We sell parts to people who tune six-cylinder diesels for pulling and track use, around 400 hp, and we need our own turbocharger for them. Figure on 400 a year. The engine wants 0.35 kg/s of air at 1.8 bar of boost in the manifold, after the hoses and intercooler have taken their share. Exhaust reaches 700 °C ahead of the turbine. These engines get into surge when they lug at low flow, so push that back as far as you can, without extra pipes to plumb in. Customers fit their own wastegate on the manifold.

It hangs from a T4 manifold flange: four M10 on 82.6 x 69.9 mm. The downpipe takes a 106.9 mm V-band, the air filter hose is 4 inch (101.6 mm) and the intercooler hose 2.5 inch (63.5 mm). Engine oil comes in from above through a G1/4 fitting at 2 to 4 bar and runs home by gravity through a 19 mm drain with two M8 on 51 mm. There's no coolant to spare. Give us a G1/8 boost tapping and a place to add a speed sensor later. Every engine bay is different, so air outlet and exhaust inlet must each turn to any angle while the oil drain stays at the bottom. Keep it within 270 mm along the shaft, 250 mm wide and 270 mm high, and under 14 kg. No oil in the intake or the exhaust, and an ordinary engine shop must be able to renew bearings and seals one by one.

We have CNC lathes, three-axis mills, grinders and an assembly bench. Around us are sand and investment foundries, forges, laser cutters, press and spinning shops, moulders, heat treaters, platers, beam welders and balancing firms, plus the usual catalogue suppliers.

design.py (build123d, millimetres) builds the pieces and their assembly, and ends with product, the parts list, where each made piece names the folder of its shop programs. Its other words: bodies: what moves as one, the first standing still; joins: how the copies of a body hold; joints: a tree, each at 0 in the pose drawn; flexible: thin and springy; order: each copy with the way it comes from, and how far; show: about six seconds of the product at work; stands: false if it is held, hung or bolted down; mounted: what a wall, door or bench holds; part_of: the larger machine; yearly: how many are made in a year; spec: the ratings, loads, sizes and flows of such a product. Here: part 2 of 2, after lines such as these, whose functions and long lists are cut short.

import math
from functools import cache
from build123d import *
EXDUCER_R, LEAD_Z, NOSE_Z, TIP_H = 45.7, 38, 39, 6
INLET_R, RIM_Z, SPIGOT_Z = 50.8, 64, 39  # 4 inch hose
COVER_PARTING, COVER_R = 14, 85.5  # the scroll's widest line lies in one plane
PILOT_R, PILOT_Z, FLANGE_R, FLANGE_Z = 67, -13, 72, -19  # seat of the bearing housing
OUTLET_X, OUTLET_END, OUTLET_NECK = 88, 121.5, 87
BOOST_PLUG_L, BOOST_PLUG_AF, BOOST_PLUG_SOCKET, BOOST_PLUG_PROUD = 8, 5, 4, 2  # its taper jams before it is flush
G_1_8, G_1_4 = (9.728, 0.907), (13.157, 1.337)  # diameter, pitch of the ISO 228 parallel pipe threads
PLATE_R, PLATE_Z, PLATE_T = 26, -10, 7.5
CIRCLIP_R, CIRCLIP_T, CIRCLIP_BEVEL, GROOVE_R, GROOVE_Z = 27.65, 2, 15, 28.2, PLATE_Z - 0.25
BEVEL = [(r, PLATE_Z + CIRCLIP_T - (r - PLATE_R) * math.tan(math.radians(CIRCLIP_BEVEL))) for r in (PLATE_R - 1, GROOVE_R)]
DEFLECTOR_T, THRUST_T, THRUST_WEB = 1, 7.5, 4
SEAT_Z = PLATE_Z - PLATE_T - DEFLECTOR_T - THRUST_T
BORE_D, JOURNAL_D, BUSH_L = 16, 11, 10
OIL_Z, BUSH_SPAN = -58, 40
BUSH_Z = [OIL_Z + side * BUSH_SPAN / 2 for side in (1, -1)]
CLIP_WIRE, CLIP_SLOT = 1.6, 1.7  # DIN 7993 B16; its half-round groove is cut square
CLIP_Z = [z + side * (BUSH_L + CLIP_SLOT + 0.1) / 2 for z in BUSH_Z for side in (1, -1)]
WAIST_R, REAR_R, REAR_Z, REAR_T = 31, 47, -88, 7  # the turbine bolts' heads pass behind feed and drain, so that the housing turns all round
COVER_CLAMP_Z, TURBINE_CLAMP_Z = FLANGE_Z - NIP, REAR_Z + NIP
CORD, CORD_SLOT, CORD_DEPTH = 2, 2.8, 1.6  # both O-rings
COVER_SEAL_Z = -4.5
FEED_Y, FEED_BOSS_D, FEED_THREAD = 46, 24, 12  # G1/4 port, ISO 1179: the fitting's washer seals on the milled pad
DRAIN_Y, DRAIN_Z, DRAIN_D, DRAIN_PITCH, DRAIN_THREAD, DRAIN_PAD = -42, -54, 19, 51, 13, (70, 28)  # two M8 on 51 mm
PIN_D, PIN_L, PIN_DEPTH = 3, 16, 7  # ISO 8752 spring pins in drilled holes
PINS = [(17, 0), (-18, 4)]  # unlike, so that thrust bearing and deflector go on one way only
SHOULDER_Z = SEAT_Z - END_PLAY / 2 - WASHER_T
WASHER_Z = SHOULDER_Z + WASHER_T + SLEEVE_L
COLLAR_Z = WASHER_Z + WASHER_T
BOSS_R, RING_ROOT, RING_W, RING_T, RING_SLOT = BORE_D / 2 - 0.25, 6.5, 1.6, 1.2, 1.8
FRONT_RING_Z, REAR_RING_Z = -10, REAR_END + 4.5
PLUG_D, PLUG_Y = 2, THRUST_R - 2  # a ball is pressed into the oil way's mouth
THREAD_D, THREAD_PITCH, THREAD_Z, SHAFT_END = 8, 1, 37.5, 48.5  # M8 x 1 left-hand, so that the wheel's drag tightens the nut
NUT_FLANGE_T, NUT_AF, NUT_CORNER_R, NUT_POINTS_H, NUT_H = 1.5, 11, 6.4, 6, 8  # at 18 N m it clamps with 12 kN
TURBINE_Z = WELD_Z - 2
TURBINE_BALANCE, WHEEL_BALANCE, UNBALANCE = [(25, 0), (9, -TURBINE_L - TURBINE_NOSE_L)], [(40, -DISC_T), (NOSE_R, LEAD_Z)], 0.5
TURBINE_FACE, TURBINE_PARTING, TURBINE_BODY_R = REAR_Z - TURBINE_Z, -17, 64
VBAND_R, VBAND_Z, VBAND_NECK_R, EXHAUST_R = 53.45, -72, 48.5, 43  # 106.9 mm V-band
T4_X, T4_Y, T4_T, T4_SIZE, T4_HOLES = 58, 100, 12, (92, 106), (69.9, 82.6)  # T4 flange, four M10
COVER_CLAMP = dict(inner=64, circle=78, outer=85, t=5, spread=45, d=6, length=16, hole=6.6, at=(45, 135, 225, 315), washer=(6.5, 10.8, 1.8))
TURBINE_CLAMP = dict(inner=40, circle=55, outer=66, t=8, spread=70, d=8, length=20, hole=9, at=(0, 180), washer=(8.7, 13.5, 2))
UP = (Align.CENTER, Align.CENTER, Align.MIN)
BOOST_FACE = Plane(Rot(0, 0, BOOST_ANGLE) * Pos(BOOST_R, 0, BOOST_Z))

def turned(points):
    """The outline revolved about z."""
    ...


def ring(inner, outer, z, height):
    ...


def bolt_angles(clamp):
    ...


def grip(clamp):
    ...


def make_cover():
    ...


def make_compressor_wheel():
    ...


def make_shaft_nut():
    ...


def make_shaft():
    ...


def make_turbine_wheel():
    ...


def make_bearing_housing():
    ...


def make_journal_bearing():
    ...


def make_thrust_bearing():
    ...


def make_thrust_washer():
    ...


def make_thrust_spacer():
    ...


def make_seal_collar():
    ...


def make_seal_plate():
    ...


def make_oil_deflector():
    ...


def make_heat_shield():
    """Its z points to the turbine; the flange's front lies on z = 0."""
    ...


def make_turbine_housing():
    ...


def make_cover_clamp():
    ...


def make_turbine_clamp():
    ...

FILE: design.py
# Bought parts
def make_bolt(clamp):
    flats, head = {6: (10, 4), 8: (13, 5.3)}[clamp["d"]]  # ISO 4017
    with BuildPart() as bolt:
        with BuildSketch():
            RegularPolygon(flats / 2, 6, major_radius=False)
        extrude(amount=head)
        Cone(flats / 2 + 3 ** 0.5 * head, flats / 2 - 0.2, head, align=UP, mode=Mode.INTERSECT)
        add(ring(0, clamp["d"] / 2, -clamp["length"], clamp["length"]))
        chamfer(bolt.edges().sort_by(Axis.Z)[0], 0.6)
    return bolt.part


def make_lock_washer(clamp):
    bore, outside, thickness = clamp["washer"]
    with BuildPart() as washer:
        Cylinder(outside / 2, thickness, align=UP)
        Hole(bore / 2)
    return washer.part

def make_pin():
    wall, slot = 0.6, 0.36
    with BuildPart() as pin:
        Cylinder(PIN_D / 2, PIN_L, align=UP)
        chamfer(pin.edges().filter_by(GeomType.CIRCLE), wall, wall / 2)
        Hole(PIN_D / 2 - wall)
        Box(slot, PIN_D, PIN_L, align=(Align.CENTER, Align.MAX, Align.MIN), mode=Mode.SUBTRACT)
    return pin.part


def make_oil_plug():
    with BuildPart() as ball:
        Sphere(PLUG_D / 2)
    return ball.part


def make_boost_plug():
    with BuildPart() as plug:
        add(ring(0, G_1_8[0] / 2, -BOOST_PLUG_L, BOOST_PLUG_L))
        with BuildSketch():
            RegularPolygon(BOOST_PLUG_AF / 2, 6, major_radius=False)
        extrude(amount=-BOOST_PLUG_SOCKET, mode=Mode.SUBTRACT)
    return plug.part


def make_o_ring(bore_r):
    with BuildPart() as seal:
        Torus(bore_r - CORD / 2, CORD / 2)
    return seal.part


def make_bearing_clip():
    gap = 52  # degrees
    with BuildPart() as clip:
        Torus(BORE_D / 2, CLIP_WIRE / 2, major_angle=360 - gap, rotation=(0, 0, gap / 2 - 90))
    return clip.part


def make_seal_ring():
    with BuildPart() as seal:
        add(ring(BORE_D / 2 - RING_T, BORE_D / 2, -RING_W / 2, RING_W))
        Box(0.2, BORE_D, RING_W, align=(Align.CENTER, Align.MIN, Align.CENTER), mode=Mode.SUBTRACT)
    return seal.part


def make_circlip():
    width, lug, gap, hole = 4.7, 6.7, 7.6, 2.5
    with BuildPart() as clip:
        with BuildSketch():
            Circle(CIRCLIP_R)
            with Locations((0, -0.2 * width)):
                Circle(CIRCLIP_R - 0.8 * width, mode=Mode.SUBTRACT)
            with Locations((0, lug - CIRCLIP_R)):
                Rectangle(gap + 4 * hole, lug - 2, align=(Align.CENTER, Align.MAX))
            Rectangle(gap, CIRCLIP_R + 1, align=(Align.CENTER, Align.MAX), mode=Mode.SUBTRACT)
            with Locations(*[(side * (gap / 2 + hole), lug - hole - CIRCLIP_R) for side in (-1, 1)]):
                Circle(hole / 2, mode=Mode.SUBTRACT)
        extrude(amount=CIRCLIP_T)
        add(Pos(0, 0, -PLATE_Z) * turned([*BEVEL, (GROOVE_R, BEVEL[0][1])]), mode=Mode.SUBTRACT)
    return clip.part


def at(z, turn=0, radius=0, flip=False):
    return Location((0, 0, OUTLET_END), (90, 0, 0)) * Rot(0, 0, turn) * Pos(radius, 0, z) * Rot(180 * flip, 0, 0)

if __name__ == "__main__":
    bush, clip, pin, seal_ring = make_journal_bearing(), make_bearing_clip(), make_pin(), make_seal_ring()
    cover_clamp, cover_washer, cover_bolt = make_cover_clamp(), make_lock_washer(COVER_CLAMP), make_bolt(COVER_CLAMP)
    turbine_clamp, turbine_washer, turbine_bolt = make_turbine_clamp(), make_lock_washer(TURBINE_CLAMP), make_bolt(TURBINE_CLAMP)
    assembly = Compound(children=[
        at(0) * make_bearing_housing(),  # Bearing housing-1
        at(0) * make_cover(),  # Compressor cover-1
        at(TURBINE_Z) * make_turbine_housing(),  # Turbine housing-1
        at(0) * make_shaft(),  # Shaft-1
        at(TURBINE_Z) * make_turbine_wheel(),  # Turbine wheel-1
        at(0) * make_compressor_wheel(),  # Compressor wheel-1
        at(NOSE_Z) * make_shaft_nut(),  # Shaft nut-1
        *[at(z, 90) * bush for z in BUSH_Z],  # Journal bearing
        *[at(z) * clip for z in CLIP_Z],  # Bearing clip
        *[at(SEAT_Z - PIN_DEPTH) * Pos(place) * pin for place in PINS],  # Pin
        at(SHOULDER_Z) * make_thrust_spacer(),  # Thrust spacer-1
        at(SEAT_Z) * make_thrust_bearing(),  # Thrust bearing-1
        at(SEAT_Z + THRUST_WEB / 2) * Pos(0, PLUG_Y) * make_oil_plug(),  # Oil plug-1
        at(WASHER_Z) * make_thrust_washer(),  # Thrust washer-1
        at(SEAT_Z + THRUST_T) * make_oil_deflector(),  # Oil deflector-1
        at(COLLAR_Z) * make_seal_collar(),  # Seal collar-1
        *[at(z) * seal_ring for z in (FRONT_RING_Z, REAR_RING_Z)],  # Seal ring
        at(PLATE_Z - PLATE_T) * make_seal_plate(),  # Seal plate-1
        at(PLATE_Z - PLATE_T / 2) * make_o_ring(PLATE_R),  # Plate O-ring-1
        at(PLATE_Z) * make_circlip(),  # Circlip-1
        at(REAR_Z - REAR_T, flip=True) * make_heat_shield(),  # Heat shield-1
        at(COVER_SEAL_Z) * make_o_ring(PILOT_R),  # Cover O-ring-1
        at(0) * BOOST_FACE.location * Pos(0, 0, BOOST_PLUG_PROUD) * make_boost_plug(),  # Boost plug-1
        *[at(COVER_CLAMP_Z, turn, flip=True) * cover_clamp for turn in COVER_CLAMP["at"]],  # Cover clamp
        *[at(COVER_CLAMP_Z - COVER_CLAMP["t"], a, COVER_CLAMP["circle"], True) * cover_washer for a in bolt_angles(COVER_CLAMP)],  # Cover lock washer
        *[at(COVER_CLAMP_Z - grip(COVER_CLAMP), a, COVER_CLAMP["circle"], True) * cover_bolt for a in bolt_angles(COVER_CLAMP)],  # Cover bolt
        *[at(TURBINE_CLAMP_Z, turn) * turbine_clamp for turn in TURBINE_CLAMP["at"]],  # Turbine clamp
        *[at(TURBINE_CLAMP_Z + TURBINE_CLAMP["t"], a, TURBINE_CLAMP["circle"]) * turbine_washer for a in bolt_angles(TURBINE_CLAMP)],  # Turbine lock washer
        *[at(TURBINE_CLAMP_Z + grip(TURBINE_CLAMP), a, TURBINE_CLAMP["circle"]) * turbine_bolt for a in bolt_angles(TURBINE_CLAMP)],  # Turbine bolt
    ])

FRONT, BACK = [0, -1, 0], [0, 1, 0]


def made(name, material, finish, **more):
    return {name: {"folder": name.lower().replace(" ", "_"), "material": material, "finish": finish, **more}}

def put(name, numbers, way, travel):
    return {"put": [f"{name}-{n}" for n in numbers], "from": way, "travel": travel}


def spot(x, y, z):
    return [x, -z, y + OUTLET_END]


product = {
    "name": "Turbocharger with ported inlet",
    "yearly": 400,
    "part_of": "piston engine",
    "stands": False,
    "mounted": ["Turbine housing-1"],
    "pieces": {
        **made("Compressor cover", "aluminium A356", "blasted cast aluminium"),
        **made("Compressor wheel", "aluminium 7075-T6", "polished aluminium", grade="aluminium 2618-T61"),
        **made("Shaft nut", "stainless steel 303", "stainless steel",
               threads=[{"male": False, "d": THREAD_D, "pitch": THREAD_PITCH, "left": True, "from": [0, 0, 0], "to": [0, 0, NUT_H]}]),
        **made("Shaft", "alloy steel 42CrMo4", "steel",
               threads=[{"male": True, "d": THREAD_D, "pitch": THREAD_PITCH, "left": True, "from": [0, 0, THREAD_Z], "to": [0, 0, SHAFT_END]}]),
        **made("Turbine wheel", "stainless steel 316", "cast stainless steel", grade="nickel alloy 713C, vacuum cast"),
        **made("Turbine housing", "ductile iron", "cast iron", grade="ductile iron EN-GJS-SiMo45-10"),
        **made("Bearing housing", "cast iron", "cast iron"),
        **made("Journal bearing", "phosphor bronze", "bronze"),
        **made("Thrust bearing", "phosphor bronze", "bronze"),
        **made("Thrust spacer", "bearing steel 100Cr6", "steel"),
        **made("Thrust washer", "bearing steel 100Cr6", "steel"),
        **made("Seal collar", "bearing steel 100Cr6", "steel"),
        **made("Seal plate", "steel C45", "steel"),
        **made("Oil deflector", "steel DC01", "steel"),
        **made("Heat shield", "stainless steel 304", "stainless steel"),
        **made("Cover clamp", "stainless steel 304", "stainless steel"),
        **made("Turbine clamp", "stainless steel 304", "stainless steel"),
        "Cover bolt": {"bought": "ISO4017 M6x16"},  # tightened to 5 N m
        "Turbine bolt": {"bought": "ISO4017 M8x20", "material": "heat-resisting stainless steel A286", "finish": "stainless steel"},  # tightened to 8 N m
        "Cover lock washer": {"bought": "wedge lock washer DIN 25201 M6, 6.5 x 10.8 x 1.8", "material": "steel", "finish": "zinc steel", "grams": 0.7},
        "Turbine lock washer": {"bought": "wedge lock washer DIN 25201 M8, 8.7 x 13.5 x 2", "material": "stainless steel", "finish": "stainless steel",
                                "grams": 1.2},
        "Pin": {"bought": "slotted spring pin ISO 8752 3 x 16, heavy duty, 6.32 kN", "material": "spring steel", "finish": "oiled spring steel",
                "grams": 0.53, "flexible": True},
        "Oil plug": {"bought": "BALL 2"},
        "Boost plug": {"bought": "taper screw plug R1/8, 8 long, hexagon socket 5", "material": "steel", "finish": "zinc steel", "grams": 3.4,
                       "threads": [{"male": True, "d": G_1_8[0], "pitch": G_1_8[1], "from": [0, 0, -BOOST_PLUG_L], "to": [0, 0, 0]}]},
        "Plate O-ring": {"bought": "ORING 48x2", "material": "rubber FKM"},
        "Cover O-ring": {"bought": "ORING 130x2", "material": "rubber FKM"},
        "Bearing clip": {"bought": "round wire snap ring DIN 7993 B16, in a bore 16, wire 1.6", "material": "spring steel", "finish": "steel, oiled",
                         "grams": 0.68, "flexible": True},
        "Circlip": {"bought": "bevelled bore circlip 52 x 2, 15 degrees, groove 56.4", "material": "spring steel", "finish": "blackened spring steel",
                    "grams": 8.8, "flexible": True},
        "Seal ring": {"bought": "split piston ring 16 x 1.6 x 1.2", "material": "high-speed tool steel", "finish": "blackened steel", "grams": 0.7,
                      "flexible": True},
    },
    "bodies": {"frame": ["Bearing housing-1"],
               "rotor": ["Shaft-1", "Turbine wheel-1", "Thrust spacer-1", "Thrust washer-1", "Seal collar-1", "Compressor wheel-1", "Shaft nut-1"]},
    "joins": [["Turbine wheel-1", "Shaft-1", "weld"],  # by electron beam, which uses up no length; the rotor is hardened, ground and balanced afterwards
              ["Circlip-1", "Bearing housing-1", "snap"],
              ["Pin-1", "Bearing housing-1", "press"], ["Pin-2", "Bearing housing-1", "press"],
              ["Oil plug-1", "Thrust bearing-1", "press"]],  # after the oil way is flushed; the seating face is then lapped flat again
    "joints": [{"name": "spin", "type": "hinge", "on": "frame", "moves": "rotor", "at": spot(0, 0, OIL_Z), "axis": BACK}],
    "order": [
        {"group": "rotor", "steps": [{"put": ["Shaft-1"]}, put("Turbine wheel", [1], BACK, 20), put("Seal ring", [2], FRONT, 145)]},
        {"put": ["Bearing housing-1"]},
        put("Pin", [1, 2], FRONT, 40),
        put("Bearing clip", [2], FRONT, 50), put("Journal bearing", [1], FRONT, 50), put("Bearing clip", [1], FRONT, 40),
        put("Bearing clip", [3], BACK, 35), put("Journal bearing", [2], BACK, 35), put("Bearing clip", [4], BACK, 25),
        put("Heat shield", [1], BACK, 20),
        {"put": ["@rotor"], "from": BACK, "travel": 150},
        {"group": "thrust", "steps": [{"put": ["Thrust bearing-1"]}, put("Oil plug", [1], [0, 0, 1], 5)]},
        put("Thrust spacer", [1], FRONT, 85), {"put": ["@thrust"], "from": FRONT, "travel": 80}, put("Thrust washer", [1], FRONT, 75),
        put("Oil deflector", [1], FRONT, 80),
        {"group": "seal", "steps": [{"put": ["Seal collar-1"]}, put("Seal ring", [1], FRONT, 10), put("Seal plate", [1], FRONT, 20),
                                    put("Plate O-ring", [1], FRONT, 15)]},
        {"put": ["@seal"], "from": FRONT, "travel": 75},
        put("Circlip", [1], FRONT, 65),
        put("Compressor wheel", [1], FRONT, 60),
        {**put("Shaft nut", [1], FRONT, 15),
         "balance": f"spin the core on oil to its rated speed, grind the nut's flange and the turbine's nose to {UNBALANCE} g mm each, and mark wheel and shaft"},
        put("Cover O-ring", [1], FRONT, 60), put("Compressor cover", [1], FRONT, 75),
        put("Cover clamp", [1, 2, 3, 4], BACK, 20), put("Cover lock washer", range(1, 9), BACK, 10), put("Cover bolt", range(1, 9), BACK, 20),
        put("Boost plug", [1], FRONT, 15),
        put("Turbine housing", [1], BACK, 90),
        put("Turbine clamp", [1], [1, 0, 0], 70), put("Turbine clamp", [2], [-1, 0, 0], 70),
        put("Turbine lock washer", range(1, 5), FRONT, 10), put("Turbine bolt", range(1, 5), FRONT, 22),
    ],
    "spec": {  # rated at 2 bar of boost and about 103,000 rpm
        "size": [222, 244, 236], "grams": 12000,
        "mates": [["Turbine housing-1", "M10"], ["Bearing housing-1", "G1/4"], ["Bearing housing-1", "M8"], ["Compressor cover-1", "G1/8"]],
        "hot": {"Turbine housing-1": 760},
        "loads": [{"in": "Compressor cover-1", "bar": 2}, {"in": "Turbine housing-1", "bar": 2}, {"joint": "spin", "newton_metres": 6},
                  {"on": "Compressor wheel-1", "newtons": 900, "way": FRONT, "at": spot(0, 0, NOSE_Z)}],
        "flows": [
            {"of": "air", "bar": 2, "in": spot(0, 0, RIM_Z - 3), "out": spot(OUTLET_X, 3 - OUTLET_END, COVER_PARTING)},
            {"of": "exhaust gas", "bar": 2, "in": spot(T4_X, T4_Y - 3, TURBINE_Z + TURBINE_PARTING), "out": spot(0, 0, TURBINE_Z + VBAND_Z + 3)},
            {"of": "oil", "bar": 4, "in": spot(0, FEED_Y - 3, OIL_Z), "out": spot(0, DRAIN_Y + 3, DRAIN_Z)}],
    },
    "show": [{"move": {"spin": 1800}, "seconds": 6, "steady": True}],
}
